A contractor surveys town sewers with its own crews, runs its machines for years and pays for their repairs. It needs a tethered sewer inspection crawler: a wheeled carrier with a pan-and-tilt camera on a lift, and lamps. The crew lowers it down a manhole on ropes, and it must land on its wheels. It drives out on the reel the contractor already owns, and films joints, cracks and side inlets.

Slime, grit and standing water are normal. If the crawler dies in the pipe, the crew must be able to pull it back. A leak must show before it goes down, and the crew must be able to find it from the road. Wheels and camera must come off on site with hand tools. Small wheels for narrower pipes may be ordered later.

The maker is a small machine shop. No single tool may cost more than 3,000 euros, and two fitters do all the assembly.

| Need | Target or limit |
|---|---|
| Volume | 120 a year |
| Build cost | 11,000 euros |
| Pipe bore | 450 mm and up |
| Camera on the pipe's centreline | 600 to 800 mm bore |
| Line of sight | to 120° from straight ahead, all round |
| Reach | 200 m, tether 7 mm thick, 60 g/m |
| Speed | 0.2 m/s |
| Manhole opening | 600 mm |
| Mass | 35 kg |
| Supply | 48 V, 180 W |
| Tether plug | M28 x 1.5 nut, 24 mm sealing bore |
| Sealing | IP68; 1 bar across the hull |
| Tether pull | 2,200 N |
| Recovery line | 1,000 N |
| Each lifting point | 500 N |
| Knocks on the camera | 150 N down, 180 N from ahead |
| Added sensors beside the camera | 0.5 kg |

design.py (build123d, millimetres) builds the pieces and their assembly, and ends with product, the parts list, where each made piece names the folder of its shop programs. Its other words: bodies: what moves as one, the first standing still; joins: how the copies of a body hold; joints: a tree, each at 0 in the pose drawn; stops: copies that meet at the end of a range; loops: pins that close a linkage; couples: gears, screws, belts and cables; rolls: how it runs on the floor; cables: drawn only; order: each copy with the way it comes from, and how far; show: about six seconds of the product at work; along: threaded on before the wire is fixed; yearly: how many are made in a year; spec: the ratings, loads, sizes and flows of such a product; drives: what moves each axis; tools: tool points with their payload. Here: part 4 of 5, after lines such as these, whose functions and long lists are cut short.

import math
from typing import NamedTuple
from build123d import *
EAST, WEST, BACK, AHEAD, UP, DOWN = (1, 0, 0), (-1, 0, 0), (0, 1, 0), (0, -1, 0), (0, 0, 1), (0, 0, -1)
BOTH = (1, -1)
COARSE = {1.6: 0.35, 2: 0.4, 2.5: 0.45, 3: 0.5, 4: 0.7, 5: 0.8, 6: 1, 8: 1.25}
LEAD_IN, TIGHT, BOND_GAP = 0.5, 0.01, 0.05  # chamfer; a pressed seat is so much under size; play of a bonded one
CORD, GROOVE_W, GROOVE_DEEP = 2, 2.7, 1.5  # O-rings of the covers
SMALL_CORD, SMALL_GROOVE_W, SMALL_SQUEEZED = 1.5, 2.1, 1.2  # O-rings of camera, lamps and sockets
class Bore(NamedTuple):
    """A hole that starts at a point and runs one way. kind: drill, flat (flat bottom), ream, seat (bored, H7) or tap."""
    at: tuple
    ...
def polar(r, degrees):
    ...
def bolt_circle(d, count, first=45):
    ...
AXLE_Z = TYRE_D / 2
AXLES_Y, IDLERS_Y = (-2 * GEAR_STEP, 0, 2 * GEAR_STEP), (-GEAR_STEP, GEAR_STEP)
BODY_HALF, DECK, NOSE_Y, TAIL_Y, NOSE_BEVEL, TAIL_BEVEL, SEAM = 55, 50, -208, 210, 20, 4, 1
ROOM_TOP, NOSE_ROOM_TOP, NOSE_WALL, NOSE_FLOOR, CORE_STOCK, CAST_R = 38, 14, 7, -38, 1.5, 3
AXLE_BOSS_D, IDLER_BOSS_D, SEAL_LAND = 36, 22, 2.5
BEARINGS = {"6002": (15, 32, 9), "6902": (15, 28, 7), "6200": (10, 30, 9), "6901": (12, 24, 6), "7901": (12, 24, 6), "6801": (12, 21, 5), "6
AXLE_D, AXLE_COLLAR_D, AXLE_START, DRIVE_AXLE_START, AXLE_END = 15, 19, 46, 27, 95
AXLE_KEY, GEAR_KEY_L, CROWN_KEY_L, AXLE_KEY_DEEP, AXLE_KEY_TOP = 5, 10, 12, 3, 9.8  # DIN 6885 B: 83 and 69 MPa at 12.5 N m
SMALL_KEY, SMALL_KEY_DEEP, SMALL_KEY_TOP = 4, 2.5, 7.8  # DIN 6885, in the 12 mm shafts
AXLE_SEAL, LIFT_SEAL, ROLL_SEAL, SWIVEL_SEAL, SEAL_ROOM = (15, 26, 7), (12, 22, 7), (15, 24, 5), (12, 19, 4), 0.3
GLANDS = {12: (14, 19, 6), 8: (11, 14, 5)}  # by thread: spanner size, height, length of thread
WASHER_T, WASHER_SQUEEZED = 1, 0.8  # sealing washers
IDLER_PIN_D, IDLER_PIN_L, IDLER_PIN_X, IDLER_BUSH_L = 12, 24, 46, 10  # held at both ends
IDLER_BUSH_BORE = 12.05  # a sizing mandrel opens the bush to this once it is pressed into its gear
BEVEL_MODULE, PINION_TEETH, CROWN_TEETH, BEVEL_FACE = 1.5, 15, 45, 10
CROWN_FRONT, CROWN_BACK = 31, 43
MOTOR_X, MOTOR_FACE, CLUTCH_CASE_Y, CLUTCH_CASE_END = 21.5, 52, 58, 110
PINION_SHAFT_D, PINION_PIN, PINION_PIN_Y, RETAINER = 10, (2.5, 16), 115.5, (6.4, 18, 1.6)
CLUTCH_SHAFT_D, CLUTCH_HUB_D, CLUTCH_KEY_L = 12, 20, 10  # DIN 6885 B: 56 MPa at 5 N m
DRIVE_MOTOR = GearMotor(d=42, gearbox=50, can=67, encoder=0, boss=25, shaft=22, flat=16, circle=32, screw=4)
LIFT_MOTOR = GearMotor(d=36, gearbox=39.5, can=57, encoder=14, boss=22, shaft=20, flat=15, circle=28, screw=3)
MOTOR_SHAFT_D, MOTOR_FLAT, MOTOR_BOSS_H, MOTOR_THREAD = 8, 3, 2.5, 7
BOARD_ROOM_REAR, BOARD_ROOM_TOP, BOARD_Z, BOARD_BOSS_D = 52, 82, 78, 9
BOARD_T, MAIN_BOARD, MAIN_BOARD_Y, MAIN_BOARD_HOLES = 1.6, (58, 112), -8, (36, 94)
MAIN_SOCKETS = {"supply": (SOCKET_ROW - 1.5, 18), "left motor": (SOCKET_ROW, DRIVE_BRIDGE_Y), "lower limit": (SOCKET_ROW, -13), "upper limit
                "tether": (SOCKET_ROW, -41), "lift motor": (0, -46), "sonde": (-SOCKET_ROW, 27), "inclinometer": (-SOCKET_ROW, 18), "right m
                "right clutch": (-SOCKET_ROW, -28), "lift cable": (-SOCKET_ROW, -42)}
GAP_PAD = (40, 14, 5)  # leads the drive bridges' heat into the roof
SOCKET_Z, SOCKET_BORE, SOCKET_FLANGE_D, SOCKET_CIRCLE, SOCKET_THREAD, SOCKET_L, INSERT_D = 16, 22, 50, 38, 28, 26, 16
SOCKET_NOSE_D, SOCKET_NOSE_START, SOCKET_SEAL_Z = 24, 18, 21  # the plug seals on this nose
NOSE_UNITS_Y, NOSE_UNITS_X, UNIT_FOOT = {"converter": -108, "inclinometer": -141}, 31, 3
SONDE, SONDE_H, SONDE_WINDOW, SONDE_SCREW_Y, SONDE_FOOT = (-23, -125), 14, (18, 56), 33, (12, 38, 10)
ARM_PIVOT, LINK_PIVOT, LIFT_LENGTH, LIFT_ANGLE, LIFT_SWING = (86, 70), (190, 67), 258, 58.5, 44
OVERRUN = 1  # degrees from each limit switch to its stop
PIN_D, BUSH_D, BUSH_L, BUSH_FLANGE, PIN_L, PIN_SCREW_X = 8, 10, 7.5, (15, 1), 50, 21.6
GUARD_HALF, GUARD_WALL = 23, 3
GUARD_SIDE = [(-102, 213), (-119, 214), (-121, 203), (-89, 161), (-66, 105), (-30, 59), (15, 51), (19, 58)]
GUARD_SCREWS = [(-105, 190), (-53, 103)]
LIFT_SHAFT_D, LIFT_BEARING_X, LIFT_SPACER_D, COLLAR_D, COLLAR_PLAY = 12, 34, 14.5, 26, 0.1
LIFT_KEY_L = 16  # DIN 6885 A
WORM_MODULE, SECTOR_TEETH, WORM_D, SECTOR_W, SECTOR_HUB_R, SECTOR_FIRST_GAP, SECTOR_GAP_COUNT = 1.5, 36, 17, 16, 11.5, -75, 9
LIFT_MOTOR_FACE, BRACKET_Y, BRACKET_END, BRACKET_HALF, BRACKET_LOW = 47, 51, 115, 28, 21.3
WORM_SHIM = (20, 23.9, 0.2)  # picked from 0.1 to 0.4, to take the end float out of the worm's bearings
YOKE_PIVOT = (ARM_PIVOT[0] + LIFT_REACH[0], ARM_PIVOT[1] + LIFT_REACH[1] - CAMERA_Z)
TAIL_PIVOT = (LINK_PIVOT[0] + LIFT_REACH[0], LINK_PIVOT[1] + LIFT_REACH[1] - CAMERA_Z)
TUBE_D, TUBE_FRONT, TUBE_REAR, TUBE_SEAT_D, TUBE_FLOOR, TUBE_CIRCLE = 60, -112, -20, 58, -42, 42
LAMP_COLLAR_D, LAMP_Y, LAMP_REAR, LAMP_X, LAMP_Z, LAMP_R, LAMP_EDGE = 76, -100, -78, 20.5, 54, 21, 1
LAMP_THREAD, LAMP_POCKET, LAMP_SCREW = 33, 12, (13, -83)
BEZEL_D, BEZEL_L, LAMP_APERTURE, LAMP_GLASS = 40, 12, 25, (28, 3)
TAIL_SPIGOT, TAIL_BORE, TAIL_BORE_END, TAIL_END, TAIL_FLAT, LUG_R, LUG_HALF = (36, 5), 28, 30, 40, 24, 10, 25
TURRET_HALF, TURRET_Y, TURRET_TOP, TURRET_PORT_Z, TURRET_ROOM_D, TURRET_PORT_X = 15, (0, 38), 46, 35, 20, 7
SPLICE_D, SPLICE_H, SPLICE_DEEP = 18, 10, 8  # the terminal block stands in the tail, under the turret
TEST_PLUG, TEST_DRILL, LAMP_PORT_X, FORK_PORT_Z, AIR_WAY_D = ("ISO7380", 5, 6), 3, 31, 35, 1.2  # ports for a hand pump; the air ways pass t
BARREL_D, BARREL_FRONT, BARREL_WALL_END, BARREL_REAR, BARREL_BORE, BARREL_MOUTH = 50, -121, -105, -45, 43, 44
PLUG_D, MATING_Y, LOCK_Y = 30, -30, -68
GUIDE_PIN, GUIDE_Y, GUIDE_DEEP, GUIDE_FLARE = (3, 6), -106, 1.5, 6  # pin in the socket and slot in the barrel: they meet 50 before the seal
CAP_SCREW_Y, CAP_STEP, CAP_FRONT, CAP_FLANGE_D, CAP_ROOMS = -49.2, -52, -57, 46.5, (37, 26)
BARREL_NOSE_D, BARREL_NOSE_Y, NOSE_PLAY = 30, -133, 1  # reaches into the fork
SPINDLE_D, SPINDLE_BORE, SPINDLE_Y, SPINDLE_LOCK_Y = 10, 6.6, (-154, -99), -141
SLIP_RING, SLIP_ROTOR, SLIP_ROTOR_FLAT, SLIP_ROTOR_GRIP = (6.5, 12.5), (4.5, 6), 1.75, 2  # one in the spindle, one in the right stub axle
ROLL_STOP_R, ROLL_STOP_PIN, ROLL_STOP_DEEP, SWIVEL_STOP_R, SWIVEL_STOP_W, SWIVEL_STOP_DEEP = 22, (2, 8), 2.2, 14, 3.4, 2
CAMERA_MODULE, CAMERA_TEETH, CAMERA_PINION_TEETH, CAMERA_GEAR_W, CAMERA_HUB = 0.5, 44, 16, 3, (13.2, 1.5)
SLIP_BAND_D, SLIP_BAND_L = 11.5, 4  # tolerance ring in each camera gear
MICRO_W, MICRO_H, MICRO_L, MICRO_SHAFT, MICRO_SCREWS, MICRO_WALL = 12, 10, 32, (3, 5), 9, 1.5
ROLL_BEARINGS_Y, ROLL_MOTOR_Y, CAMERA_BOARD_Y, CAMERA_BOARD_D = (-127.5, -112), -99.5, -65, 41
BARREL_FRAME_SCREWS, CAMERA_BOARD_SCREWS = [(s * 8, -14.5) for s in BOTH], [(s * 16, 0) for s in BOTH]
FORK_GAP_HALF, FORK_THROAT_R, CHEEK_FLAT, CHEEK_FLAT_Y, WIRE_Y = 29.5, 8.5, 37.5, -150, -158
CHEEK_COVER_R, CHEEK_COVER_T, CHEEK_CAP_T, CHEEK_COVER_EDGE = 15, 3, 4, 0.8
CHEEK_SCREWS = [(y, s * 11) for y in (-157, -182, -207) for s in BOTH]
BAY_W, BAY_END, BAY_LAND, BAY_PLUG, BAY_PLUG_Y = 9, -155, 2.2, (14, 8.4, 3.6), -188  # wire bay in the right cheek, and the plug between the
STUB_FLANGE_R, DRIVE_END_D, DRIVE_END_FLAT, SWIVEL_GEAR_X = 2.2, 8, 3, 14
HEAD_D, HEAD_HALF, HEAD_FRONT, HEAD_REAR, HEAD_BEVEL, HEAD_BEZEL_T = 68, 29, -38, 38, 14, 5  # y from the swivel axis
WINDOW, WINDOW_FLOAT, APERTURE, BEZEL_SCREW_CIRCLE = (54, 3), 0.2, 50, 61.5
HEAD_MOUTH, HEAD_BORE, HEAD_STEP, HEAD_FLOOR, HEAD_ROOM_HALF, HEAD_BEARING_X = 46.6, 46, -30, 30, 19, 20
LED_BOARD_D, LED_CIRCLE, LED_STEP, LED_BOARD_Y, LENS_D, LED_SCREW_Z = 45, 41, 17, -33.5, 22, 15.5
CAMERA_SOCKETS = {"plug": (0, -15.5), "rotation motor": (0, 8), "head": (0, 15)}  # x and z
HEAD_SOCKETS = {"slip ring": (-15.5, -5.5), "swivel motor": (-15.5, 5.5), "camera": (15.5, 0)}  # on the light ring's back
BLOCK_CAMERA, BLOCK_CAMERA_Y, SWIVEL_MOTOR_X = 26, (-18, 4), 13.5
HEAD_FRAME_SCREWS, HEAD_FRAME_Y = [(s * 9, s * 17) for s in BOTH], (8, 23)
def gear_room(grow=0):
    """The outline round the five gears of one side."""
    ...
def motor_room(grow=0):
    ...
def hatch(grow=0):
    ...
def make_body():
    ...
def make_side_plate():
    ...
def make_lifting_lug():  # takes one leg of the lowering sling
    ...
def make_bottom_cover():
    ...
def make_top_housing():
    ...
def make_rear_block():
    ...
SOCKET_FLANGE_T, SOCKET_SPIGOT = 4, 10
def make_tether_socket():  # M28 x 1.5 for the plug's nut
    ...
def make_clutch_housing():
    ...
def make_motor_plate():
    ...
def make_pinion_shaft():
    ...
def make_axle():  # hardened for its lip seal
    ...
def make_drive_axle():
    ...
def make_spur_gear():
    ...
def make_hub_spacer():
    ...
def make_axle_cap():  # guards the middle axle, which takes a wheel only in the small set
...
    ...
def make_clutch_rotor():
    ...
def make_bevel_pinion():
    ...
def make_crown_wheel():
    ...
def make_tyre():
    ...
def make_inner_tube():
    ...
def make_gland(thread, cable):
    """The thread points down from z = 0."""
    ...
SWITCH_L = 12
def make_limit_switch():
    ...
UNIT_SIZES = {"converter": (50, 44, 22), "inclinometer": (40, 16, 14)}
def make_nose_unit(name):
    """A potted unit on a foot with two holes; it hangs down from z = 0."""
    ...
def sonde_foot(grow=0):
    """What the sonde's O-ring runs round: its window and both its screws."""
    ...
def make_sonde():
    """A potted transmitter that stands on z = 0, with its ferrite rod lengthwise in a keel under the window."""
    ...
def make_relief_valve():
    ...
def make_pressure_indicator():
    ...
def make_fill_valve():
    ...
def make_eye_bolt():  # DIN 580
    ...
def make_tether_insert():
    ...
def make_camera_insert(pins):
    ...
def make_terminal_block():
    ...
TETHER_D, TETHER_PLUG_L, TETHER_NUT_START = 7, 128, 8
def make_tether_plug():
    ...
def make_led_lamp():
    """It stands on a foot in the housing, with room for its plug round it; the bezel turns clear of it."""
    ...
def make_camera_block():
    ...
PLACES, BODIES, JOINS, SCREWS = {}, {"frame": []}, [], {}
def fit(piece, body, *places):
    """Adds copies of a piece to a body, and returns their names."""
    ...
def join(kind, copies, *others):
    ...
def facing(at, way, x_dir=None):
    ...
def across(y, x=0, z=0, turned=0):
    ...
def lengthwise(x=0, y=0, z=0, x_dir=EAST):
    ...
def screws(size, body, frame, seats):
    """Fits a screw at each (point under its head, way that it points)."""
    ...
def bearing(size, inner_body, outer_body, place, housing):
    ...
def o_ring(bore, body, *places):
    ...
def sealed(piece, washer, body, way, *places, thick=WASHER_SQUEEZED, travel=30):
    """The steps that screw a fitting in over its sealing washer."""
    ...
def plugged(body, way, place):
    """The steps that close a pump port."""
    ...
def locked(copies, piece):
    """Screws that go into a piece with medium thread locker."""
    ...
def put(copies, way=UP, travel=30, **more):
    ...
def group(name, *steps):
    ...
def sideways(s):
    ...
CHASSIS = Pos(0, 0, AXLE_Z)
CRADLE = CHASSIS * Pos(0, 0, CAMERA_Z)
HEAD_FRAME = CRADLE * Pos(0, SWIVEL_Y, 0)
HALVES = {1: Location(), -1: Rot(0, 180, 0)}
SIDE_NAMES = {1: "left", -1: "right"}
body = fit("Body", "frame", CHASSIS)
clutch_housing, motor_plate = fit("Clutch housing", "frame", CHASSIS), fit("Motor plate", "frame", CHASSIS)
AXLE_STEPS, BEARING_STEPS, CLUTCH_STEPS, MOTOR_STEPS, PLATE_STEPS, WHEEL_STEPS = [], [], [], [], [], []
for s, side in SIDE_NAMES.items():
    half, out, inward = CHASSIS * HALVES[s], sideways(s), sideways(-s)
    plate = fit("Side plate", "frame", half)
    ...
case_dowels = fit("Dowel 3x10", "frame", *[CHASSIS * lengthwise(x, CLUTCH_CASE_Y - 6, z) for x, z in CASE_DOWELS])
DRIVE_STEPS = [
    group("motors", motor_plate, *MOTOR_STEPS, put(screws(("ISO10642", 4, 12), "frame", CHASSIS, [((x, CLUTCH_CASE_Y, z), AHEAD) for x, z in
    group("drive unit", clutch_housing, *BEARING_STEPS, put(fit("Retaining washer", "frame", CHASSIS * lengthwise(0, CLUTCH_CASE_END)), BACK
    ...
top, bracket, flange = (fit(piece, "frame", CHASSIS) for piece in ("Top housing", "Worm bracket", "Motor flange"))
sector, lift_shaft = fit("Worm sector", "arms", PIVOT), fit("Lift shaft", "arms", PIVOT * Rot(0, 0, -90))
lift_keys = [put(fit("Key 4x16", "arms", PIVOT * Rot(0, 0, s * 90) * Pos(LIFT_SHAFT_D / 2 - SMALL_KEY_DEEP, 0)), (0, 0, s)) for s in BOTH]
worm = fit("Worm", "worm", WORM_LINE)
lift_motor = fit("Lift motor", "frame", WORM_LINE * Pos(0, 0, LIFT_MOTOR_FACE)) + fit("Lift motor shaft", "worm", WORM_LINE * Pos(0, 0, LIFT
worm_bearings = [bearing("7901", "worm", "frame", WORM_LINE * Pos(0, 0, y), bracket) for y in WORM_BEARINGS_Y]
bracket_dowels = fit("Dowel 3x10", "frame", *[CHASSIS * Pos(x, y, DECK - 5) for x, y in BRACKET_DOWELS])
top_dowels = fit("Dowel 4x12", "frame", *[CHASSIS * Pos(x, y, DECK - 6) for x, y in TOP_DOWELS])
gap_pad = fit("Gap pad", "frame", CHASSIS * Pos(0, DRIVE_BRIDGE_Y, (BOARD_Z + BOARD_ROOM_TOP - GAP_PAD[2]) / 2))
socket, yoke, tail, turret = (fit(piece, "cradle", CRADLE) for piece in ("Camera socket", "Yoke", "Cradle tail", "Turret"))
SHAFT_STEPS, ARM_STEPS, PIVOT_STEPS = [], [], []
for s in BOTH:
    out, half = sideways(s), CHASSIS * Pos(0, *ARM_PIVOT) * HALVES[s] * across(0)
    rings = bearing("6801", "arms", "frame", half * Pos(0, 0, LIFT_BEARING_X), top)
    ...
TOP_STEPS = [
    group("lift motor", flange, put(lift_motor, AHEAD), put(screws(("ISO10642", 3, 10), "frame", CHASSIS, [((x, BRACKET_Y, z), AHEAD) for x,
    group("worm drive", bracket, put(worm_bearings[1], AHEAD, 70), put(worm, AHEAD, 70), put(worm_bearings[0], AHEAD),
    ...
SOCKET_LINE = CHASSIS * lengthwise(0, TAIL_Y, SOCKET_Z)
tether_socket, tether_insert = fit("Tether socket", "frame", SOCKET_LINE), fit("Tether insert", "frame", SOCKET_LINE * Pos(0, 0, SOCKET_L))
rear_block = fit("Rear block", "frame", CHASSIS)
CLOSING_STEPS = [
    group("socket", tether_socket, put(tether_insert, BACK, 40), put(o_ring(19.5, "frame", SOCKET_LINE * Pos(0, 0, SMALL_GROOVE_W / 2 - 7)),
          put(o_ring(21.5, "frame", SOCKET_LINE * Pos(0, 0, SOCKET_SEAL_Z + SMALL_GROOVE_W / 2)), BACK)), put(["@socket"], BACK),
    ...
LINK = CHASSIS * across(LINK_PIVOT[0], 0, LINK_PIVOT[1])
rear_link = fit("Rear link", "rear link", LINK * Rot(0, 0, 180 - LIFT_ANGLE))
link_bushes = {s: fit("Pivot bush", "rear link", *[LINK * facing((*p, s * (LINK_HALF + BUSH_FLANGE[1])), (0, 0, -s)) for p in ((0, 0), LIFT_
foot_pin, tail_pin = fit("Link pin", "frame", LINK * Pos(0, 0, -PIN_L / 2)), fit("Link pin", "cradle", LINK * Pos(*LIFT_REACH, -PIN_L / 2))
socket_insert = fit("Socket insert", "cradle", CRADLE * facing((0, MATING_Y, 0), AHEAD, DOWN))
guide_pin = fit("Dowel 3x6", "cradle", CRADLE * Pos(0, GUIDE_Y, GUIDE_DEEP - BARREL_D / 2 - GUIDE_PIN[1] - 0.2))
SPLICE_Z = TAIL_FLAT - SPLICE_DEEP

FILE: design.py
splice = fit("Terminal block", "cradle", CRADLE * Pos(0, TURRET_MIDDLE, SPLICE_Z))
join("press", link_bushes[1] + link_bushes[-1], rear_link)
join("glue", socket_insert, socket)
join("press", yoke + guide_pin, socket)
join("glue", splice, tail)
LAMP_STEPS = []
for s, name in ((1, "upper lamps"), (-1, "lower lamps")):
    place, steps = CRADLE * HALVES[s] * Pos(0, 0, LAMP_Z), []
    housing = fit("Lamp housing", "cradle", place)
    for t in BOTH:
        line = place * lengthwise(t * LAMP_X, LAMP_Y)
        lamp, bezel, glass = fit("LED lamp", "cradle", line), fit("Lamp bezel", "cradle", line), fit("Lamp glass", "cradle", line * Pos(0, 0, GLASS_SEAT - LAMP_GLASS[1]))
        join("glue", lamp, housing)
        join("glue", glass, bezel)
        steps += [put(lamp, AHEAD), group(f"{name} {SIDE_NAMES[t]}", bezel, put(glass, AHEAD), put(o_ring(33, "cradle", line * Pos(0, 0, 1)), BACK)), put([f"@{name} {SIDE_NAMES[t]}"], AHEAD)]
    LAMP_STEPS += [group(name, housing, *sealed("Gland M12", "Sealing washer M12", "cradle", BACK, place * lengthwise(0, LAMP_REAR)), *plugged("cradle", BACK, place * lengthwise(LAMP_PORT_X, LAMP_REAR)), *steps),
                   put([f"@{name}"], (0, 0, s)), put(screws(("ISO4762", 3, 25), "cradle", place, [((x, y, LAMP_SCREW_GRIP - LAMP_R), DOWN) for x, y in LAMP_SCREWS]), (0, 0, s), 50)]
GUARD_WAY = (0, *polar(1, 40))

LIFT_STEPS = [
    group("rear link", rear_link, *[put(link_bushes[s], sideways(s)) for s in BOTH], put(fit("Cable guard", "rear link", LINK), GUARD_WAY, 70),
          *[put(screws(("ISO10642", 3, 12), "rear link", LINK, [((*p, s * GUARD_HALF), (0, 0, -s)) for p in GUARD_SCREWS]), sideways(s)) for s in BOTH]),
    put(["@rear link"], UP, 50), put(foot_pin, EAST, 90),
    put(locked(screws(("ISO4026", 4, 5), "frame", CHASSIS, [((PIN_SCREW_X, LINK_PIVOT[0] + PIN_D / 2 + 5, LINK_PIVOT[1]), AHEAD)]), rear_block), BACK),
    group("tail", tail, put(splice), put(o_ring(33.5, "cradle", CRADLE * lengthwise(0, SPIGOT_Y + 1.5 + SMALL_GROOVE_W / 2)), AHEAD)),
    group("cradle", socket, put(socket_insert, AHEAD, 100), put(guide_pin, DOWN), put(yoke, BACK, 50),
          put(locked(screws(("ISO4026", 4, 5), "cradle", CRADLE, [((0, YOKE_PIVOT[0], LOCK_DIMPLE - TUBE_SEAT_D / 2 - 5), UP)]), yoke), DOWN),
          put(["@tail"], BACK), put(screws(("ISO4762", 3, 25), "cradle", CRADLE, [((x, TUBE_FLOOR + TUBE_SCREW_DEEP, z), BACK) for x, z in TUBE_SCREWS]), AHEAD, 110), *LAMP_STEPS),
    put(["@cradle"], AHEAD, 40), put(tail_pin, EAST, 60),
    put(locked(screws(("ISO4026", 3, 6), "cradle", CRADLE, [((PIN_SCREW_X, TAIL_PIVOT[0] + PIN_D / 2 + 6, TAIL_PIVOT[1]), AHEAD)]), tail), BACK, 12), *ARM_STEPS, *PIVOT_STEPS,
    group("turret", turret, *sealed("Gland M12", "Sealing washer M12", "cradle", BACK, CRADLE * lengthwise(0, TURRET_Y[1], TURRET_PORT_Z)),
          *sealed("Gland M8", "Sealing washer M8", "cradle", AHEAD, *[CRADLE * facing((s * TURRET_PORT_X, TURRET_Y[0], TURRET_PORT_Z), AHEAD, EAST) for s in BOTH], travel=15),
          *plugged("cradle", EAST, CRADLE * facing((TURRET_HALF, TURRET_MIDDLE, TURRET_PORT_Z), EAST))),
    put(o_ring(21, "cradle", CRADLE * Pos(0, TURRET_MIDDLE, TAIL_FLAT + SMALL_SQUEEZED / 2))),  # the cables' bare ends go through the glands and into the open terminal block
    put(["@turret"]), put(screws(("ISO4762", 3, 25), "cradle", CRADLE, [((x, y, TURRET_TOP - 3), DOWN) for x, y in TURRET_SCREWS])),
]

# camera
barrel, barrel_cap, barrel_frame = (fit(piece, "cradle", CRADLE) for piece in ("Barrel", "Barrel cap", "Barrel frame"))
fork, spindle = fit("Fork", "fork", CRADLE), fit("Spindle", "fork", CRADLE * lengthwise(x_dir=DOWN))
head, head_frame = fit("Head", "head", HEAD_FRAME), fit("Head frame", "head", HEAD_FRAME)
roll_gear, roll_band = (fit(piece, "fork", CRADLE * lengthwise(0, ROLL_BEARING_END)) for piece in ("Camera gear", "Tolerance ring"))
swivel_gear, swivel_band, gear_sleeve = (fit(piece, "fork", HEAD_FRAME * across(0, SWIVEL_GEAR_X)) for piece in ("Camera gear", "Tolerance ring", "Gear sleeve"))
roll_ring, swivel_ring = (fit("Slip ring", "fork", place) + fit("Slip ring rotor", holder, place)
                          for holder, place in (("cradle", CRADLE * lengthwise(0, SPINDLE_Y[1])), ("head", HEAD_FRAME * across(0, -STUB_END))))
drive_stub, stub_axle = (fit(piece, "fork", HEAD_FRAME * HALVES[s] * across(0)) for piece, s in zip(("Drive stub", "Stub axle"), BOTH))
bay_plug = fit("Bay plug", "fork", CRADLE * HALVES[-1] * across(BAY_PLUG_Y, STUB_FLANGE_X))
roll_bearings = [bearing("6901", "fork", "cradle", CRADLE * lengthwise(0, y), barrel) for y in ROLL_BEARINGS_Y]
roll_seal = fit("Rotation seal", "cradle", CRADLE * facing((0, BARREL_NOSE_Y + ROLL_SEAL[2], 0), AHEAD))  # the camera is not pressurised: its seals' lips face the water
roll_stop = fit("Stop pin", "cradle", CRADLE * lengthwise(0, ROLL_STOP_Y, ROLL_STOP_R))
swivel_stop = fit("Dowel 3x10", "fork", HEAD_FRAME * across(-SWIVEL_STOP_R, CHEEK_FLAT - 10))
plug_insert = fit("Plug insert", "cradle", CRADLE * lengthwise(0, MATING_Y, x_dir=DOWN))
join("press", [rings[0] for rings in roll_bearings] + fork, spindle)
join("press", roll_band, roll_gear, spindle)
join("press", swivel_band, swivel_gear, gear_sleeve)
join("press", roll_seal + roll_stop, barrel)
join("press", swivel_stop, fork)
join("glue", plug_insert, barrel_cap)
join("glue", roll_ring[:1], spindle)
join("glue", swivel_ring[:1], stub_axle)
join("glue", bay_plug, fork)
micro_motors, micro_pinions, micro_steps = {}, {}, {}
for name, holder, place, way in (("rotation", "cradle", CRADLE * ROLL_MOTOR.location, AHEAD), ("swivel", "head", HEAD_FRAME * SWIVEL_MOTOR.location, EAST)):
    rotor, turned = f"{name} motor", place * Rot(0, 0, 180 / CAMERA_PINION_TEETH)
    micro_motors[name] = fit("Camera motor", holder, place) + fit("Camera motor shaft", rotor, turned)
    micro_pinions[name] = fit("Camera pinion", rotor, turned * Pos(0, 0, MICRO_SHAFT[1] - CAMERA_GEAR_W))
    join("glue", micro_pinions[name], micro_motors[name][1:])
    micro_steps[name] = [put(micro_motors[name], tuple(-w for w in way), 45), put(screws(("ISO7046", 1.6, 4), holder, place, [((s * MICRO_SCREWS / 2, 0, MICRO_WALL), DOWN) for s in BOTH]), way),
                         put(micro_pinions[name], way)]
HEAD_STEPS, CHEEK_STEPS = [], []
for s in BOTH:
    out, half, cheek = sideways(s), HEAD_FRAME * HALVES[s] * across(0), CRADLE * HALVES[s] * across(0, CHEEK_FLAT)
    rings, seal = bearing("6800", "fork", "head", half * Pos(0, 0, HEAD_BEARING_X), head), fit("Swivel seal", "head", half * Pos(0, 0, HEAD_HALF - SWIVEL_SEAL[2]))
    join("press", seal, head)
    HEAD_STEPS += [put(rings, out), put(seal, out)]
    CHEEK_STEPS += [put(fit("Cheek cover", "fork", cheek), out), put(screws(("ISO10642", 2.5, 8), "fork", cheek, [((y, z, CHEEK_COVER_T), DOWN) for y, z in CHEEK_SCREWS]), out)]
CAMERA_STEPS = [
    group("swivel gear", swivel_gear, put(swivel_band, WEST), put(gear_sleeve, WEST)),
    group("optics", head_frame, *micro_steps["swivel"], put(fit("Camera block", "head", HEAD_FRAME), AHEAD, 50),
          *[put(screws(("ISO4762", 2, 8), "head", HEAD_FRAME, [((0, sum(BLOCK_CAMERA_Y) / 2, s * (HEAD_BORE / 2 - 5)), (0, 0, -s))]), (0, 0, s)) for s in BOTH], put(["@swivel gear"], EAST)),
    group("head", head, *HEAD_STEPS, put(fit("Frame shim", "head", HEAD_FRAME * facing((0, HEAD_FLOOR, 0), AHEAD, EAST)), AHEAD, 80), put(["@optics"], AHEAD, 80),
          put(screws(("ISO4762", 2, 10), "head", HEAD_FRAME, [((x, HEAD_FRAME_Y[1], z), BACK) for x, z in HEAD_FRAME_SCREWS]), AHEAD, 80)),
    group("spindle", spindle, put(roll_ring, BACK), put(o_ring(11.5, "fork", CRADLE * lengthwise(0, SPINDLE_GROOVE_Y + SMALL_GROOVE_W / 2)), AHEAD)),
    group("stub axle", stub_axle, put(swivel_ring, EAST)),
    group("fork", fork, put(["@spindle"], BACK, 40),
          put(locked(screws(("ISO4026", 5, 6), "fork", CRADLE, [((0, SPINDLE_LOCK_Y, LOCK_DIMPLE - SPINDLE_SEAL_D / 2 - 6), UP)]), fork), DOWN, 40),
          *plugged("fork", UP, CRADLE * Pos(0, WIRE_Y, FORK_PORT_Z))),
    group("rotation drive", barrel_frame, *micro_steps["rotation"]),
    group("plug", barrel_cap, put(plug_insert, BACK), put(o_ring(40.5, "cradle", CRADLE * lengthwise(0, CAP_GROOVE_Y + SMALL_GROOVE_W / 2)), AHEAD),
          *[put(o_ring(27.5, "cradle", CRADLE * lengthwise(0, y + SMALL_GROOVE_W / 2)), BACK) for y in PLUG_GROOVES_Y]),
    group("rotation gear", roll_gear, put(roll_band, AHEAD)),
    group("camera", barrel, put(roll_bearings[0], AHEAD), put(roll_seal + roll_stop, AHEAD), put(["@fork"], AHEAD, 45),  # a tube backs the front bearing's inner ring
          put(roll_bearings[1], BACK, 80), put(["@rotation gear"], BACK, 70),  # the empty fork stands on the anvil, and a sleeve drives both rings of the rear bearing
          put(fit("Circlip 10", "fork", CRADLE * lengthwise(0, SPINDLE_CLIP_Y, x_dir=WEST)), BACK, 70),
          put(["@head"], AHEAD, 70), put(swivel_stop, EAST), put(drive_stub, EAST),
          put(o_ring(12, "fork", HEAD_FRAME * across(0, SMALL_SQUEEZED / 2 - STUB_FLANGE_X)), WEST), put(["@stub axle"], WEST), put(bay_plug, WEST),
          put(fit("Cheek seal", "fork", CRADLE * across(0, SMALL_SQUEEZED / 2 - CHEEK_FLAT)), WEST), *CHEEK_STEPS,
          put(fit("Light ring", "head", HEAD_FRAME * facing((0, LED_BOARD_Y, 0), AHEAD, EAST)), AHEAD),
          put(screws(("TAPPING", 2.2, 6.5), "head", HEAD_FRAME, [((0, LED_BOARD_Y - BOARD_T, s * LED_SCREW_Z), BACK) for s in BOTH]), AHEAD),
          put(o_ring(49.5, "head", HEAD_FRAME * lengthwise(0, HEAD_FRONT - WINDOW_FLOAT + SMALL_SQUEEZED / 2)), AHEAD),
          put(fit("Window", "head", HEAD_FRAME * lengthwise(0, WINDOW_FRONT)), AHEAD),
          put(fit("Head bezel", "head", HEAD_FRAME), AHEAD), put(screws(("ISO10642", 2, 10), "head", HEAD_FRAME, [((x, BEZEL_FRONT, z), BACK) for x, z in BEZEL_SCREWS]), AHEAD),
          put(["@rotation drive"], BACK, 70),
          put(screws(("ISO4762", 2.5, 12), "cradle", CRADLE, [((x, BARREL_FRAME_Y, z), AHEAD) for x, z in BARREL_FRAME_SCREWS]), BACK, 70),
          put(fit("Camera board", "cradle", CRADLE * lengthwise(0, CAMERA_BOARD_Y)), BACK),
          put(screws(("TAPPING", 2.2, 6.5), "cradle", CRADLE, [((x, CAMERA_BOARD_Y + BOARD_T, z), AHEAD) for x, z in CAMERA_BOARD_SCREWS]), BACK), put(["@plug"], BACK),
          *[put(screws(("ISO10642", 2.5, 8), "cradle", CRADLE, [(Bore(at, way, 0, 0).point(CAP_SCREW_SUNK), way)]), tuple(-w for w in way)) for at, way in CAP_SCREWS]),
    put(["@camera"], AHEAD, 100), put(screws(("ISO4026", 5, 6), "cradle", CRADLE, [((BARREL_D / 2 - LOCK_DIMPLE + 6, LOCK_Y, 0), WEST)]), EAST, 12),
]
ORDER = [{"put": body}, *AXLE_STEPS, *DRIVE_STEPS, *PLATE_STEPS, *CLOSING_STEPS, *TOP_STEPS, *LIFT_STEPS, *CAMERA_STEPS, *WHEEL_STEPS,
         put(fit("Tether plug", "frame", SOCKET_LINE), BACK)]


def copies(name, piece):
    return [place * piece for place in PLACES[name]]


def screw_copies(name):
    return copies(name, make_screw(*SCREWS[name]))


if __name__ == "__main__":
    assembly = Compound(children=[
        *copies("Body", make_body()),  # Body
        *copies("Clutch housing", make_clutch_housing()),  # Clutch housing
        *copies("Motor plate", make_motor_plate()),  # Motor plate
        *copies("Side plate", make_side_plate()),  # Side plate
        *copies("Lifting lug", make_lifting_lug()),  # Lifting lug
        *copies("Axle", make_axle()),  # Axle
        *copies("Key 5x10", make_key(AXLE_KEY, GEAR_KEY_L, "B")),  # Key 5x10
        *copies("Key 5x12", make_key(AXLE_KEY, CROWN_KEY_L, "B")),  # Key 5x12
        *copies("Key 4x10", make_key(SMALL_KEY, CLUTCH_KEY_L, "B")),  # Key 4x10
        *copies("Spur gear", make_spur_gear()),  # Spur gear
        *copies("Axle seal", make_lip_seal(*AXLE_SEAL, dust_lip=True)),  # Axle seal
        *copies("Hub spacer", make_hub_spacer()),  # Hub spacer
        *copies("Inner rim", make_inner_rim()),  # Inner rim
        *copies("Outer rim", make_outer_rim()),  # Outer rim
        *copies("Tyre", make_tyre()),  # Tyre
        *copies("Inner tube", make_inner_tube()),  # Inner tube
        *copies("Axle cap", make_axle_cap()),  # Axle cap
        *copies("Drive axle", make_drive_axle()),  # Drive axle
        *copies("Spacer ring", make_ring(AXLE_D + 0.1, AXLE_COLLAR_D, AXLE_START - CROWN_BACK)),  # Spacer ring
        *copies("Crown wheel", make_crown_wheel()),  # Crown wheel
        *copies("Circlip 15", make_circlip(14.3, 2.2)),  # Circlip 15
        *copies("Drive motor", make_gear_motor(DRIVE_MOTOR)),  # Drive motor
        *copies("Drive motor shaft", make_gear_motor_shaft(DRIVE_MOTOR)),  # Drive motor shaft
        *copies("Clutch coil", make_clutch_coil()),  # Clutch coil
        *copies("Clutch rotor", make_clutch_rotor()),  # Clutch rotor
        *copies("Pinion shaft", make_pinion_shaft()),  # Pinion shaft
        *copies("Bevel pinion", make_bevel_pinion()),  # Bevel pinion
        *copies("Spring pin", make_ring(1.5, PINION_PIN[0] + 0.04, PINION_PIN[1], 0.2)),  # Spring pin
        *copies("Idler pin", make_ring(0, IDLER_PIN_D, IDLER_PIN_L, 1)),  # Idler pin
        *copies("Idler bush", make_ring(IDLER_BUSH_BORE, AXLE_D + 0.04, IDLER_BUSH_L, 0.3)),  # Idler bush
        *copies("Dowel 4x12", make_ring(0, 4, 12, 0.4)),  # Dowel 4x12
        *copies("Side plate seal", make_cover_seal(gear_room)),  # Side plate seal
        *copies("Dowel 3x10", make_ring(0, 3, 10, 0.3)),  # Dowel 3x10
        *copies("Dowel 3x6", make_ring(0, *GUIDE_PIN, 0.3)),  # Dowel 3x6
        *copies("Retaining washer", make_ring(*RETAINER)),  # Retaining washer
        *copies("Top housing", make_top_housing()),  # Top housing
        *copies("Worm bracket", make_worm_bracket()),  # Worm bracket
        *copies("Motor flange", make_motor_flange()),  # Motor flange
        *copies("Worm sector", make_worm_sector()),  # Worm sector
        *copies("Lift shaft", make_lift_shaft()),  # Lift shaft
        *copies("Key 4x16", make_key(SMALL_KEY, LIFT_KEY_L)),  # Key 4x16
        *copies("Worm", make_worm()),  # Worm
        *copies("Shim ring", make_ring(*WORM_SHIM)),  # Shim ring
        *copies("Lift motor", make_gear_motor(LIFT_MOTOR)),  # Lift motor
        *copies("Lift motor shaft", make_gear_motor_shaft(LIFT_MOTOR)),  # Lift motor shaft
        *copies("Camera socket", make_camera_socket()),  # Camera socket
        *copies("Yoke", make_yoke()),  # Yoke
        *copies("Cradle tail", make_cradle_tail()),  # Cradle tail
        *copies("Turret", make_turret()),  # Turret
        *copies("Lift seal", make_lip_seal(*LIFT_SEAL)),  # Lift seal
        *copies("Lift arm", make_lift_arm()),  # Lift arm
        *copies("Pivot bush", make_flanged_bush()),  # Pivot bush
        *copies("Spacer tube", make_ring(LIFT_SHAFT_D + 0.1, LIFT_SPACER_D, LIFT_BEARING_X - SECTOR_W / 2)),  # Spacer tube
        *copies("Arm collar", make_arm_collar()),  # Arm collar
        *copies("Arm washer", make_ring(5.3, 15, WASHER_T)),  # Arm washer
        *copies("Shoulder screw", make_shoulder_screw()),  # Shoulder screw
        *copies("Limit switch", make_limit_switch()),  # Limit switch
        *copies("Main board", make_main_board()),  # Main board
        *copies("Gap pad", make_block(*GAP_PAD)),  # Gap pad
        *copies("Sealing washer M10", make_ring(10, 14, WASHER_T)),  # Sealing washer M10
        *copies("Sealing washer M5", make_ring(5, 9, WASHER_T)),  # Sealing washer M5
        *copies("Pressure indicator", make_pressure_indicator()),  # Pressure indicator
        *copies("Relief valve", make_relief_valve()),  # Relief valve
        *copies("Top seal", make_cover_seal(hatch)),  # Top seal
        *copies("Tether socket", make_tether_socket()),  # Tether socket
        *copies("Tether insert", make_tether_insert()),  # Tether insert
        *copies("Rear block", make_rear_block()),  # Rear block
        *copies("Copper ring", make_ring(8.2, 12, WASHER_T)),  # Copper ring
        *copies("Tow eye", make_eye_bolt()),  # Tow eye
        *copies("Fill valve", make_fill_valve()),  # Fill valve
        *copies("Sealing washer M12", make_ring(12, 15, WASHER_T)),  # Sealing washer M12
        *copies("Gland M12", make_gland(12, 5)),  # Gland M12
        *copies("Converter", make_nose_unit("converter")),  # Converter
        *copies("Inclinometer", make_nose_unit("inclinometer")),  # Inclinometer
        *copies("Bottom cover", make_bottom_cover()),  # Bottom cover
        *copies("Bottom seal", make_cover_seal(motor_room)),  # Bottom seal
        *copies("Sonde seal", make_cover_seal(sonde_foot)),  # Sonde seal
        *copies("Sonde", make_sonde()),  # Sonde
        *copies("Rear link", make_rear_link()),  # Rear link
        *copies("Link pin", make_link_pin()),  # Link pin
        *copies("Socket insert", make_camera_insert(pins=False)),  # Socket insert
        *copies("Terminal block", make_terminal_block()),  # Terminal block
        *copies("Lamp bezel", make_lamp_bezel()),  # Lamp bezel
        *copies("Lamp glass", make_ring(0, *LAMP_GLASS, 0.2)),  # Lamp glass
        *copies("LED lamp", make_led_lamp()),  # LED lamp
        *copies("Lamp housing", make_lamp_housing()),  # Lamp housing
        *copies("Cable guard", make_cable_guard()),  # Cable guard
        *copies("Sealing washer M8", make_ring(8, 11, WASHER_T)),  # Sealing washer M8
        *copies("Gland M8", make_gland(8, 4)),  # Gland M8
        *copies("Barrel", make_barrel()),  # Barrel
        *copies("Barrel cap", make_barrel_cap()),  # Barrel cap
        *copies("Barrel frame", make_barrel_frame()),  # Barrel frame
        *copies("Fork", make_fork()),  # Fork
        *copies("Spindle", make_spindle()),  # Spindle
        *copies("Head", make_head()),  # Head
        *copies("Head frame", make_head_frame()),  # Head frame
        *copies("Camera gear", make_camera_gear()),  # Camera gear
        *copies("Tolerance ring", make_ring(SPINDLE_D - 0.04, SLIP_BAND_D + 0.04, SLIP_BAND_L, 0.2)),  # Tolerance ring
        *copies("Rotation seal", make_lip_seal(*ROLL_SEAL)),  # Rotation seal
        *copies("Stop pin", make_ring(0, ROLL_STOP_PIN[0] + TIGHT, ROLL_STOP_PIN[1], 0.2)),  # Stop pin
        *copies("Plug insert", make_camera_insert(pins=True)),  # Plug insert
        *copies("Camera motor", make_micro_motor()),  # Camera motor
        *copies("Camera motor shaft", make_micro_motor_shaft()),  # Camera motor shaft
        *copies("Camera pinion", make_camera_pinion()),  # Camera pinion
        *copies("Stub axle", make_stub_axle()),  # Stub axle
        *copies("Drive stub", make_drive_stub()),  # Drive stub
        *copies("Gear sleeve", make_gear_sleeve()),  # Gear sleeve
        *copies("Slip ring", make_slip_ring()),  # Slip ring
        *copies("Slip ring rotor", make_slip_ring_rotor()),  # Slip ring rotor
        *copies("Bay plug", make_block(*BAY_PLUG)),  # Bay plug
        *copies("Swivel seal", make_lip_seal(*SWIVEL_SEAL)),  # Swivel seal
        *copies("Cheek seal", make_cover_seal(wire_bay, BAY_LAND, SMALL_CORD)),  # Cheek seal
        *copies("Cheek cover", make_cheek_cover()),  # Cheek cover
        *copies("Camera block", make_camera_block()),  # Camera block
        *copies("Frame shim", make_frame_shim()),  # Frame shim
        *copies("Light ring", make_light_ring()),  # Light ring
        *copies("Window", make_ring(0, *WINDOW, 0.2)),  # Window
        *copies("Head bezel", make_head_bezel()),  # Head bezel
        *copies("Circlip 10", make_circlip(9.6, 1.8)),  # Circlip 10
        *copies("Camera board", make_camera_board()),  # Camera board
        *copies("Tether plug", make_tether_plug()),  # Tether plug
        *copies("Bearing 6002 inner ring", make_inner_ring("6002")),  # Bearing 6002 inner ring
        *copies("Bearing 6002 outer ring", make_outer_ring("6002")),  # Bearing 6002 outer ring
        *copies("Bearing 6200 inner ring", make_inner_ring("6200")),  # Bearing 6200 inner ring
        *copies("Bearing 6200 outer ring", make_outer_ring("6200")),  # Bearing 6200 outer ring
        *copies("Bearing 6800 inner ring", make_inner_ring("6800")),  # Bearing 6800 inner ring
        *copies("Bearing 6800 outer ring", make_outer_ring("6800")),  # Bearing 6800 outer ring
        *copies("Bearing 6801 inner ring", make_inner_ring("6801")),  # Bearing 6801 inner ring
        *copies("Bearing 6801 outer ring", make_outer_ring("6801")),  # Bearing 6801 outer ring
        *copies("Bearing 6901 inner ring", make_inner_ring("6901")),  # Bearing 6901 inner ring
        *copies("Bearing 6901 outer ring", make_outer_ring("6901")),  # Bearing 6901 outer ring
        *copies("Bearing 6902 inner ring", make_inner_ring("6902")),  # Bearing 6902 inner ring
        *copies("Bearing 6902 outer ring", make_outer_ring("6902")),  # Bearing 6902 outer ring
        *copies("Bearing 7901 inner ring", make_inner_ring("7901")),  # Bearing 7901 inner ring
        *copies("Bearing 7901 outer ring", make_outer_ring("7901")),  # Bearing 7901 outer ring
        *copies("O-ring 12", make_o_ring(12)),  # O-ring 12
        *copies("O-ring 11.5", make_o_ring(11.5)),  # O-ring 11.5
        *copies("O-ring 19.5", make_o_ring(19.5)),  # O-ring 19.5
        *copies("O-ring 21", make_o_ring(21)),  # O-ring 21
        *copies("O-ring 21.5", make_o_ring(21.5)),  # O-ring 21.5
        *copies("O-ring 27.5", make_o_ring(27.5)),  # O-ring 27.5
        *copies("O-ring 33", make_o_ring(33)),  # O-ring 33
        *copies("O-ring 33.5", make_o_ring(33.5)),  # O-ring 33.5
        *copies("O-ring 40.5", make_o_ring(40.5)),  # O-ring 40.5
        *copies("O-ring 49.5", make_o_ring(49.5)),  # O-ring 49.5
        *screw_copies("Board screw 2.2x6.5"),  # Board screw 2.2x6.5
        *screw_copies("Button screw M3x10"),  # Button screw M3x10
        *screw_copies("Button screw M3x6"),  # Button screw M3x6
        *screw_copies("Button screw M4x10"),  # Button screw M4x10
        *screw_copies("Button screw M5x10"),  # Button screw M5x10
        *screw_copies("Button screw M5x6"),  # Button screw M5x6
        *screw_copies("Cap screw M2.5x12"),  # Cap screw M2.5x12
        *screw_copies("Cap screw M2x10"),  # Cap screw M2x10
        *screw_copies("Cap screw M2x8"),  # Cap screw M2x8
        *screw_copies("Cap screw M3x25"),  # Cap screw M3x25
        *screw_copies("Cap screw M3x8"),  # Cap screw M3x8
        *screw_copies("Cap screw M4x10"),  # Cap screw M4x10
        *screw_copies("Cap screw M4x12"),  # Cap screw M4x12
        *screw_copies("Cap screw M4x14"),  # Cap screw M4x14
        *screw_copies("Cap screw M4x20"),  # Cap screw M4x20
        *screw_copies("Cap screw M4x25"),  # Cap screw M4x25
        *screw_copies("Cap screw M5x12"),  # Cap screw M5x12
        *screw_copies("Cap screw M5x25"),  # Cap screw M5x25
        *screw_copies("Cap screw M6x12"),  # Cap screw M6x12
        *screw_copies("Cap screw M6x20"),  # Cap screw M6x20
        *screw_copies("Cap screw M8x20"),  # Cap screw M8x20
        *screw_copies("Set screw M3x6"),  # Set screw M3x6
        *screw_copies("Set screw M4x5"),  # Set screw M4x5
        *screw_copies("Set screw M5x6"),  # Set screw M5x6
        *screw_copies("Sunk screw M1.6x4"),  # Sunk screw M1.6x4
        *screw_copies("Sunk screw M2.5x8"),  # Sunk screw M2.5x8
        *screw_copies("Sunk screw M2x10"),  # Sunk screw M2x10
        *screw_copies("Sunk screw M3x10"),  # Sunk screw M3x10
        *screw_copies("Sunk screw M3x12"),  # Sunk screw M3x12
        *screw_copies("Sunk screw M4x10"),  # Sunk screw M4x10
        *screw_copies("Sunk screw M4x12"),  # Sunk screw M4x12
        *screw_copies("Sunk screw M8x20"),  # Sunk screw M8x20
    ])

# ---------------------------------------------------------------- product
ALUMINIUM, STAINLESS = "aluminium 6061-T6", "stainless steel 303"


def made(material, finish, *names, **more):
    return {name: {"folder": name.lower().replace(" ", "_"), "material": material, "finish": finish, **more} for name in names}


def bought(what, material, finish, grams, **more):
    return {"bought": what, "material": material, "finish": finish, "grams": grams, **more}


def thread(male, d, pitch, start, end):
    return {"male": male, "d": d, "pitch": pitch, "from": list(start), "to": list(end)}


def shank(d, pitch, length):
    return [thread(True, d, pitch, (0, 0, 0), (0, 0, -length))]


def face_threads(d, spots, depth):
    return [thread(False, d, COARSE[d], (x, y, 0), (x, y, -depth)) for x, y in spots]


def cover_seal(opening, grams, land=SEAL_LAND, cord=CORD):
    """The O-ring that is as long as its groove."""
    return bought(f"O-ring {opening(land).face().outer_wire().length / math.pi - cord:.0f} x {cord}, nbr", *NBR, grams)


DRIVE_MOTOR_NAME = "planetary gear motor 42 mm, 24 V, 40 W, 100:1, 60 rpm, 5 N m"
LIFT_MOTOR_NAME = "planetary gear motor 36 mm, 24 V, 19 W, 100:1, 60 rpm, 3 N m, with encoder and side socket"
CAMERA_MOTOR_NAME = "micro metal gear motor N20, 12 V, 1000:1, 15 rpm, 0.08 N m, 0.25 N m at stall, encoder, 5 mm shaft"
CLUTCH_NAME = "electromagnetic tooth clutch 34 mm, 24 V 6 W, 10 N m, open without power, bores 8 with flat and 12 with keyway"
TYRE_NAME = "pneumatic tyre 2.50-4 with inner tube, lug tread, 220 x 65, 75 kg"
SLIP_RING_NAME = "capsule slip ring 6.5 mm, 8 ways of 1 A, gold on gold, with leads"
NBR = ("rubber NBR", "black rubber")

PIECES = {
    **made("brass CC754S", "nickel", "Body"),
    **made(ALUMINIUM, "anodised aluminium", "Side plate", "Top housing", "Rear block", "Bottom cover"),  # the sealed oxide insulates them from the brass
    **made(ALUMINIUM, "aluminium", "Clutch housing", "Motor plate", "Worm bracket", "Motor flange"),
    **made(ALUMINIUM, "anodised aluminium", "Hub spacer", "Axle cap", "Inner rim", "Outer rim", "Camera socket", "Yoke", "Cradle tail", "Turret", "Barrel cap", "Fork", "Head"),
    **made(ALUMINIUM, "grey anodised aluminium", "Head bezel"),
    **made(ALUMINIUM, "dark grey anodised aluminium", "Rear link"),

    **made(ALUMINIUM, "dark grey anodised aluminium", "Lamp housing", threads=[thread(False, LAMP_THREAD, 1, (s * LAMP_X, LAMP_Y + LAMP_THREAD_START, 0), (s * LAMP_X, LAMP_Y + LAMP_THREAD_END, 0)) for s in BOTH]),
    **made(ALUMINIUM, "anodised aluminium", "Lamp bezel", threads=[thread(True, LAMP_THREAD, 1, (0, 0, LAMP_THREAD_START), (0, 0, LAMP_THREAD_L))]),
    **made(STAINLESS, "stainless steel", "Barrel", "Spindle", "Stub axle", "Drive stub", "Gear sleeve", "Cheek cover"),
    **made("stainless steel 420", "stainless steel", "Axle", "Drive axle", "Lift shaft"),
    **made(STAINLESS, "stainless steel", "Tether socket", threads=[thread(True, SOCKET_THREAD, 1.5, (0, 0, SOCKET_FLANGE_T + 3), (0, 0, SOCKET_NOSE_START))]),
    **made("stainless steel 304", "stainless steel", "Lift arm", "Lifting lug", "Frame shim"),
    **made("case-hardening steel 16MnCr5", "steel", "Spur gear"),
    **made("alloy steel 42CrMo4", "steel", "Worm", "Pinion shaft"),
    **made("aluminium bronze CW307G", "bronze", "Worm sector"),
    **made("brass C360", "brass", "Camera gear", "Camera pinion"),
    **made("acetal (POM)", "black plastic", "Arm collar"),
    **made("PA12", "black plastic", "Cable guard", "Head frame", "Barrel frame"),
    **made("FR4", "green", "Main board", "Camera board"),
    **made("FR4", "black", "Light ring"),
    "Drive motor": bought(DRIVE_MOTOR_NAME, "steel", "grey zinc steel", 690, threads=face_threads(4, bolt_circle(DRIVE_MOTOR.circle, 4), MOTOR_THREAD + 1)),
    "Drive motor shaft": bought(DRIVE_MOTOR_NAME, "steel C45", "steel", 12),
    "Lift motor": bought(LIFT_MOTOR_NAME, "steel", "grey zinc steel", 420, threads=face_threads(3, bolt_circle(LIFT_MOTOR.circle, 4), MOTOR_THREAD + 1)),
    "Lift motor shaft": bought(LIFT_MOTOR_NAME, "steel C45", "steel", 10),
    "Camera motor": bought(CAMERA_MOTOR_NAME, "steel", "steel", 13, threads=face_threads(1.6, [(s * MICRO_SCREWS / 2, 0) for s in BOTH], 3.2)),
    "Camera motor shaft": bought(CAMERA_MOTOR_NAME, "stainless steel", "steel", 0.4),
    "Clutch coil": bought(CLUTCH_NAME, "steel and copper", "blackened steel", 70),
    "Clutch rotor": bought(CLUTCH_NAME, "steel", "steel", 80),
    "Bevel pinion": bought("bevel gear module 1.5, 15 teeth, hardened, bore 10 with pin hole", "steel C45", "blackened steel", 30),
    "Spring pin": bought("slotted spring pin ISO 8752 2.5 x 16, heavy duty", "spring steel", "blackened steel", 0.4),
    "Retaining washer": bought("large washer ISO 7093 M6, 18 x 1.6", "steel", "zinc steel", 2.8),
    "Tolerance ring": bought("tolerance ring 10 x 11.5 x 4, slips at 0.8 N m", "stainless spring steel 301", "stainless steel", 0.2),
    "Stop pin": bought("hardened dowel pin ISO 8734 2 x 8, stainless", "stainless steel 420", "stainless steel", 0.2),
    "Crown wheel": bought("bevel gear module 1.5, 45 teeth, hardened, bore 15 with keyway", "steel C45", "blackened steel", 190),
    "Tyre": bought(TYRE_NAME, "rubber", "black rubber", 560),
    "Inner tube": bought(TYRE_NAME, "butyl rubber", "black rubber", 130, flexible=True),
    **{f"Bearing {size} {ring} ring": {"bought": f"BEARING {size}"} for size in BEARINGS for ring in ("inner", "outer")},
    **{f"Bearing 7901 {ring} ring": bought("angular-contact ball bearing 7901 A, 12 x 24 x 6, 30 degrees, 5 kN static thrust", "bearing steel 100Cr6", "steel", grams) for ring, grams in (("inner", 4), ("outer", 7))},
    "Shim ring": bought("shim ring 20 x 23.9, 0.1 to 0.4 thick", "steel", "steel", 0.2),
    **{name: bought("rotary shaft seal {} x {} x {}, nbr, pressure type, 5 bar".format(*size) + more, *NBR, grams)
       for name, size, more, grams in (("Axle seal", AXLE_SEAL, ", with dust lip, grease between the lips", 5.5), ("Lift seal", LIFT_SEAL, "", 4), ("Rotation seal", ROLL_SEAL, "", 3), ("Swivel seal", SWIVEL_SEAL, "", 1.5))},
    **{f"Sealing washer M{d}": bought(f"flat sealing washer M{d} x 1, nbr", *NBR, 0.1) for d in (5, 8, 10, 12)},
    "Copper ring": bought("flat sealing ring DIN 7603 8 x 12 x 1, copper", "copper", "copper", 0.5),
    **{name: {"bought": f"ORING {name[7:]}x{SMALL_CORD}"} for name in PLACES if name.startswith("O-ring")},
    "Side plate seal": cover_seal(gear_room, 3.8),
    "Bottom seal": cover_seal(motor_room, 3.5),
    "Top seal": cover_seal(hatch, 2),
    "Sonde seal": cover_seal(sonde_foot, 0.8),
    "Cheek seal": cover_seal(wire_bay, 0.4, BAY_LAND, SMALL_CORD),
    "Key 5x10": bought("parallel key DIN 6885 B 5 x 5 x 10", "steel C45", "steel", 2),
    "Key 5x12": bought("parallel key DIN 6885 B 5 x 5 x 12", "steel C45", "steel", 2.4),
    "Key 4x10": bought("parallel key DIN 6885 B 4 x 4 x 10", "steel C45", "steel", 1.3),
    "Key 4x16": bought("parallel key DIN 6885 A 4 x 4 x 16", "steel C45", "steel", 1.9),
    "Circlip 15": bought("external circlip DIN 471 15 x 1", "spring steel", "blackened steel", 0.7, flexible=True),
    "Circlip 10": bought("external circlip DIN 471 10 x 1", "spring steel", "blackened steel", 0.3, flexible=True),
    "Spacer ring": bought("spacer ring 15 x 19 x 3", "steel", "steel", 2.5),
    "Spacer tube": bought("spacer tube 12 x 14.5 x 26", "stainless steel", "stainless steel", 10),
    "Arm washer": bought("large washer ISO 7093 M5, A2", "stainless steel", "stainless steel", 1.5),
    "Idler pin": bought("hardened dowel pin ISO 8734 12 x 24", "bearing steel 100Cr6", "steel", 21),
    "Idler bush": bought(f"sintered bronze bush 12 x 15 x 10, sized to {IDLER_BUSH_BORE} after pressing", "sintered bronze", "bronze", 4.3),
    "Pivot bush": bought("flanged acetal bush 8 x 10 x 7.5, for use under water", "acetal (POM)", "dark grey plastic", 0.5),
    "Link pin": bought("dowel pin with internal thread ISO 8733 8 x 50, A1", "stainless steel", "stainless steel", 18),
    "Dowel 4x12": {"bought": "ISO2338 4x12"},
    "Dowel 3x10": {"bought": "ISO2338 3x10", "material": "stainless steel", "finish": "stainless steel"},
    "Dowel 3x6": {"bought": "ISO2338 3x6", "material": "stainless steel", "finish": "stainless steel"},
    "Shoulder screw": bought("low-head shoulder screw 8 x 8, M6, A2", "stainless steel", "stainless steel", 8, threads=shank(6, 1, 9.5)),
    "Gland M12": bought("brass cable gland M12 x 1.5, IP68, for 3 to 6.5 mm", "brass", "nickel", 15, threads=shank(12, 1.5, GLANDS[12][2])),
    "Gland M8": bought("brass cable gland M8 x 1, IP68, for 3 to 4.5 mm", "brass", "nickel", 5, threads=shank(8, 1, GLANDS[8][2])),
    "Limit switch": bought("inductive proximity switch M4 x 0.5 x 12, 24 V, NPN, 1 mm on steel and 0.55 mm on bronze", "stainless steel", "stainless steel", 1, threads=shank(4, 0.5, SWITCH_L)),
    "Converter": bought("potted DC converter 230 W, 48 V to 24 V 8 A and 12 V 3 A, with input fuse", "aluminium", "black anodised aluminium", 130),
    "Inclinometer": bought("inclinometer +-10 degrees, 5 V, analogue", "PA6", "black plastic", 20),
    "Sonde": bought("potted locating transmitter 33 kHz, 24 V 2.4 W, through-hull, coil in its keel", "PA6", "black plastic", 80,
                    threads=[thread(False, 3, 0.5, (0, s * SONDE_SCREW_Y, 0), (0, s * SONDE_SCREW_Y, 8)) for s in BOTH]),
    "Pressure indicator": bought("optical pressure indicator M10 x 1", "stainless steel", "dark grey plastic", 6, threads=shank(10, 1, 7)),
    "Relief valve": bought("pressure relief valve M10 x 1, opens at 1.5 bar", "stainless steel", "stainless steel", 5, threads=shank(10, 1, 7)),
    "Gap pad": bought("self-adhesive thermal gap pad 40 x 14 x 5, silicone, 6 W/mK", "silicone", "grey rubber", 9),
    "Fill valve": bought("tank valve M8 x 1 with cap", "brass", "nickel", 10, threads=shank(8, 1, 10)),
    "Tow eye": bought("eye bolt DIN 580 M8, A2", "stainless steel", "stainless steel", 55, threads=shank(8, 1.25, 13)),
    "Tether insert": bought("8-pole keyed socket insert 16 mm, sealed, 48 V 8 A", "PBT-GF30", "black plastic", 10),
    "Tether plug": bought("8-pole tether plug M28 x 1.5 with 24 mm sealing bore, IP68, strain anchor and bend guard, 2.2 kN", "stainless steel", "stainless steel", 260,
                          threads=[thread(False, SOCKET_THREAD, 1.5, (0, 0, TETHER_NUT_START), (0, 0, SOCKET_NOSE_START + 0.5))]),
    "Socket insert": bought("8-pole socket insert 16 mm with flange and peg, sealed, 12 V 3 A", "PBT-GF30", "black plastic", 5),
    "Plug insert": bought("8-pole pin insert 16 mm with flange and peg, sealed, 12 V 3 A", "PBT-GF30", "black plastic", 5),
    "Slip ring": bought(SLIP_RING_NAME, "stainless steel", "stainless steel", 2),
    "Slip ring rotor": bought(SLIP_RING_NAME, "PBT-GF30", "black plastic", 0.5),
    "Bay plug": bought("8-pole wire-to-wire plug and socket, 0.8 pitch, 12 V 1 A", "PBT-GF30", "white plastic", 0.5),
    "Terminal block": bought("8-pole round terminal block 18 x 10, push-in terminals on top, leads below, 24 V 3 A", "PBT-GF30", "black plastic", 4),
    "LED lamp": bought("LED lamp module 26 mm with foot and socket, 24 V 3 W", "aluminium", "white", 18),
    "Lamp glass": bought("toughened glass disc 28 x 3", "glass", "clear", 4.6),
    "Window": bought("toughened glass disc 54 x 3", "glass", "clear", 17),
    "Camera block": bought("colour camera block, 1/2 inch CCD, 4 mm f/1.2 lens with motor focus commanded over the video pair, 12 V 2 W", "aluminium", "black plastic", 45,
                           threads=[thread(False, 2, 0.4, (0, sum(BLOCK_CAMERA_Y) / 2, s * BLOCK_CAMERA / 2), (0, sum(BLOCK_CAMERA_Y) / 2, s * (BLOCK_CAMERA / 2 - 4))) for s in BOTH]),
    **{name: {"bought": f"{size[0]} {name.split()[-1]}", "material": "stainless steel", "finish": "stainless steel"} for name, size in SCREWS.items()},
    "Sunk screw M1.6x4": bought("countersunk screw ISO 7046 M1.6 x 4, A2", "stainless steel", "stainless steel", 0.1, threads=[thread(True, 1.6, 0.35, (0, 0, -0.7), (0, 0, -4))]),
}


def world(frame, x, y, z):
    return [round(v, 2) for v in (frame * Pos(x, y, z)).position]


def hinge(name, on, moves, at, axis, **more):
    return {"name": name, "type": "hinge", "on": on, "moves": moves, "at": at, "axis": list(axis), **more}


def geared(follows, drive, ratio, follower, driver):
    return {"follows": follows, "drive": drive, "ratio": ratio, "between": [*follower, *driver]}


TRAIN = [("rear axle", AXLES_Y[2]), ("rear idler", IDLERS_Y[1]), ("middle axle", AXLES_Y[1]), ("front idler", IDLERS_Y[0]), ("front axle", AXLES_Y[0])]
LIFT_RANGE = (-OVERRUN, LIFT_SWING + OVERRUN)
BEVEL_RATIO, CAMERA_RATIO = CROWN_TEETH / PINION_TEETH, CAMERA_TEETH / CAMERA_PINION_TEETH

# Supply: the tether brings 48 V (4 A), RS-485 and video; the control unit makes up its voltage drop.
#   The stop button on the pendant cuts it, which stops all motors and opens the clutches.
# Converter: 24 V, 8 A, to the main board; 12 V, 3 A, through the main board to the camera.
# Main board: a DRV8874 for each drive motor, limited to 2.5 A (12.5 N m at the axle), where each loses 1.8 W, through vias and the gap pad, to the top housing;
#   a bridge for the lift motor, limited to 0.64 A (25 N m) and live only while the drives stand still; one switch for both clutch coils (0.5 A) and one for the lamps (0.5 A);
#   inputs for the lift's encoder, its two limit switches and the inclinometer; 5 V, 0.1 A, from a switching regulator, for logic and sensors.
#   Resettable fuses: lamps 1.1 A, camera 1.1 A, clutches and limit switches 1.1 A, sonde 0.2 A.
# Lift cable: lamp supply, 12 V, data and video, from the main board through rear block and guard to the terminal block; from there to both lamp pairs and the camera socket.
#   It is threaded from the hatch, bare end first.
# Camera board: a bridge and encoder inputs for the rotation and the swivel motor, each limited to 0.2 A. Eight cores go through a slip ring in the spindle, the plug in the
#   right cheek and a slip ring in the stub axle to the light ring, which passes them on to the camera block and the swivel motor.
# The encoders have open-collector outputs and count from the limit switches (lift) and from the stop pins (rotation, swivel), where the motor stalls and the count stands still.
BEND = 3.6  # bend radius, in cable diameters


def laid(body, frame, *stations):
    """Stations of a cable, from (point, direction) in a frame."""
    return [[body, world(frame, *at), [round(v, 3) for v in (frame * Pos(Vector(way).normalized())).position - frame.position]] for at, way in stations]


def bent(body, frame, d, *corners):
    """Stations of a cable that runs straight from corner to corner and rounds each of them."""
    points = [Vector(p) for p in corners]
    ways = [(b - a).normalized() for a, b in zip(points, points[1:])]
    stations = [(points[0], ways[0])]
    for corner, before, after in zip(points[1:], ways, ways[1:]):
        leg = BEND * d * math.tan(math.radians(before.get_angle(after)) / 2)
        stations += [(corner - before * leg, before), (corner + after * leg, after)]
    return laid(body, frame, *stations, (points[-1], ways[-1]))


def cable(d, colour, *runs):
    return {"d": d, "finish": f"{colour} rubber", "through": [station for run in runs for station in run]}


def to_board(d, colour, socket, *corners, shift=0):
    """A lead in the body that rises into a socket of the main board from the height of its last corner."""
    x, y = MAIN_SOCKETS[socket]
    return cable(d, colour, bent("frame", CHASSIS, d, *corners, (x, y + shift, corners[-1][2]), (x, y + shift, BOARD_Z - BOARD_T)))


def hairpin(x, y, low, high):
    """A service loop, so that the top can be lifted with its leads plugged in."""
    return (x, y, low), (x, y, high)


def to_light_ring(colour, socket, *corners):
    x, z = HEAD_SOCKETS[socket]
    return cable(1, colour, bent("head", HEAD_FRAME, 1, *corners, (x, LED_BOARD_Y + 7, z), (x, LED_BOARD_Y, z)))


def to_camera_board(colour, socket, *corners, shift=0):
    x, z = CAMERA_SOCKETS[socket]
    return cable(LEAD_D, colour, bent("cradle", CRADLE * Pos(shift, 0, 0), LEAD_D, *corners, (x, corners[-1][1], z), (x, CAMERA_BOARD_Y + BOARD_T, z)))


def core(colour, start, terminal):
    """From a cable's end in the turret down into the terminal block."""
    x, y = terminal[0], TURRET_MIDDLE + terminal[1]
    return cable(1, colour, bent("cradle", CRADLE, 1, (*start, TURRET_PORT_Z), (x, y, TURRET_PORT_Z), (x, y, SPLICE_Z + SPLICE_H - 6)))


INSERT_Y, MOTOR_END = TAIL_Y - SOCKET_SPIGOT + 4, MOTOR_FACE - DRIVE_MOTOR.gearbox - DRIVE_MOTOR.can
CONVERTER_Y, GLAND_TOP = NOSE_UNITS_Y["converter"], WASHER_SQUEEZED + GLANDS[12][1]
GUARD_UP = (*(Vector(GUARD_SIDE[0]) - Vector(GUARD_SIDE[-1])),)
LAMP_CABLE_END, LIFT_CABLE_END = TURRET_MIDDLE - math.sqrt(TURRET_ROOM_D ** 2 / 4 - TURRET_PORT_X ** 2), TURRET_MIDDLE + TURRET_ROOM_D / 2
LEAD_D, CHANNEL_X, LOOP_Y, CAMERA_LOOP_Y = 1.2, 1.1 - CHEEK_FLAT, LIFT_MOTOR_FACE - 3, CAP_FRONT + 1.5
ROTOR_LEADS = SLIP_ROTOR[1] - SLIP_ROTOR_GRIP - 1.5  # they leave the rotor's side, so far from the capsule
POLES = ((0.7, "red"), (-0.7, "black"))
CABLES = [
    cable(TETHER_D, "black", laid("frame", CHASSIS, ((0, TAIL_Y + 60, SOCKET_Z), BACK), ((0, TAIL_Y + TETHER_PLUG_L, SOCKET_Z), BACK), ((5, 430, 60), (0.1, 1, 0.6)),
                                  ((35, 525, 80), (0.7, 1, -0.3)), ((115, 560, -20), (0.6, 0, -1)), ((200, 550, TETHER_D / 2 - AXLE_Z), EAST))),
    cable(4, "red", bent("frame", CHASSIS, 4, (0, INSERT_Y, SOCKET_Z - 3), (0, 180, SOCKET_Z - 3), (0, 130, -34), (0, CONVERTER_Y, -34), (0, CONVERTER_Y, NOSE_ROOM_TOP - UNIT_SIZES["converter"][2]))),
    to_board(3, "blue", "tether", (0, INSERT_Y, SOCKET_Z + 3), (0, 180, SOCKET_Z + 3), (8, 134, 26), (34, 117, 26), (34, 40, 26), (27, 15, 32), *hairpin(27, -64, 32, 56)),
    to_board(3.5, "red", "supply", (10, CONVERTER_Y + UNIT_SIZES["converter"][1] / 2, 0), (10, -71, 0), (27, -71, 26), *hairpin(27, LOOP_Y, 26, 54)),
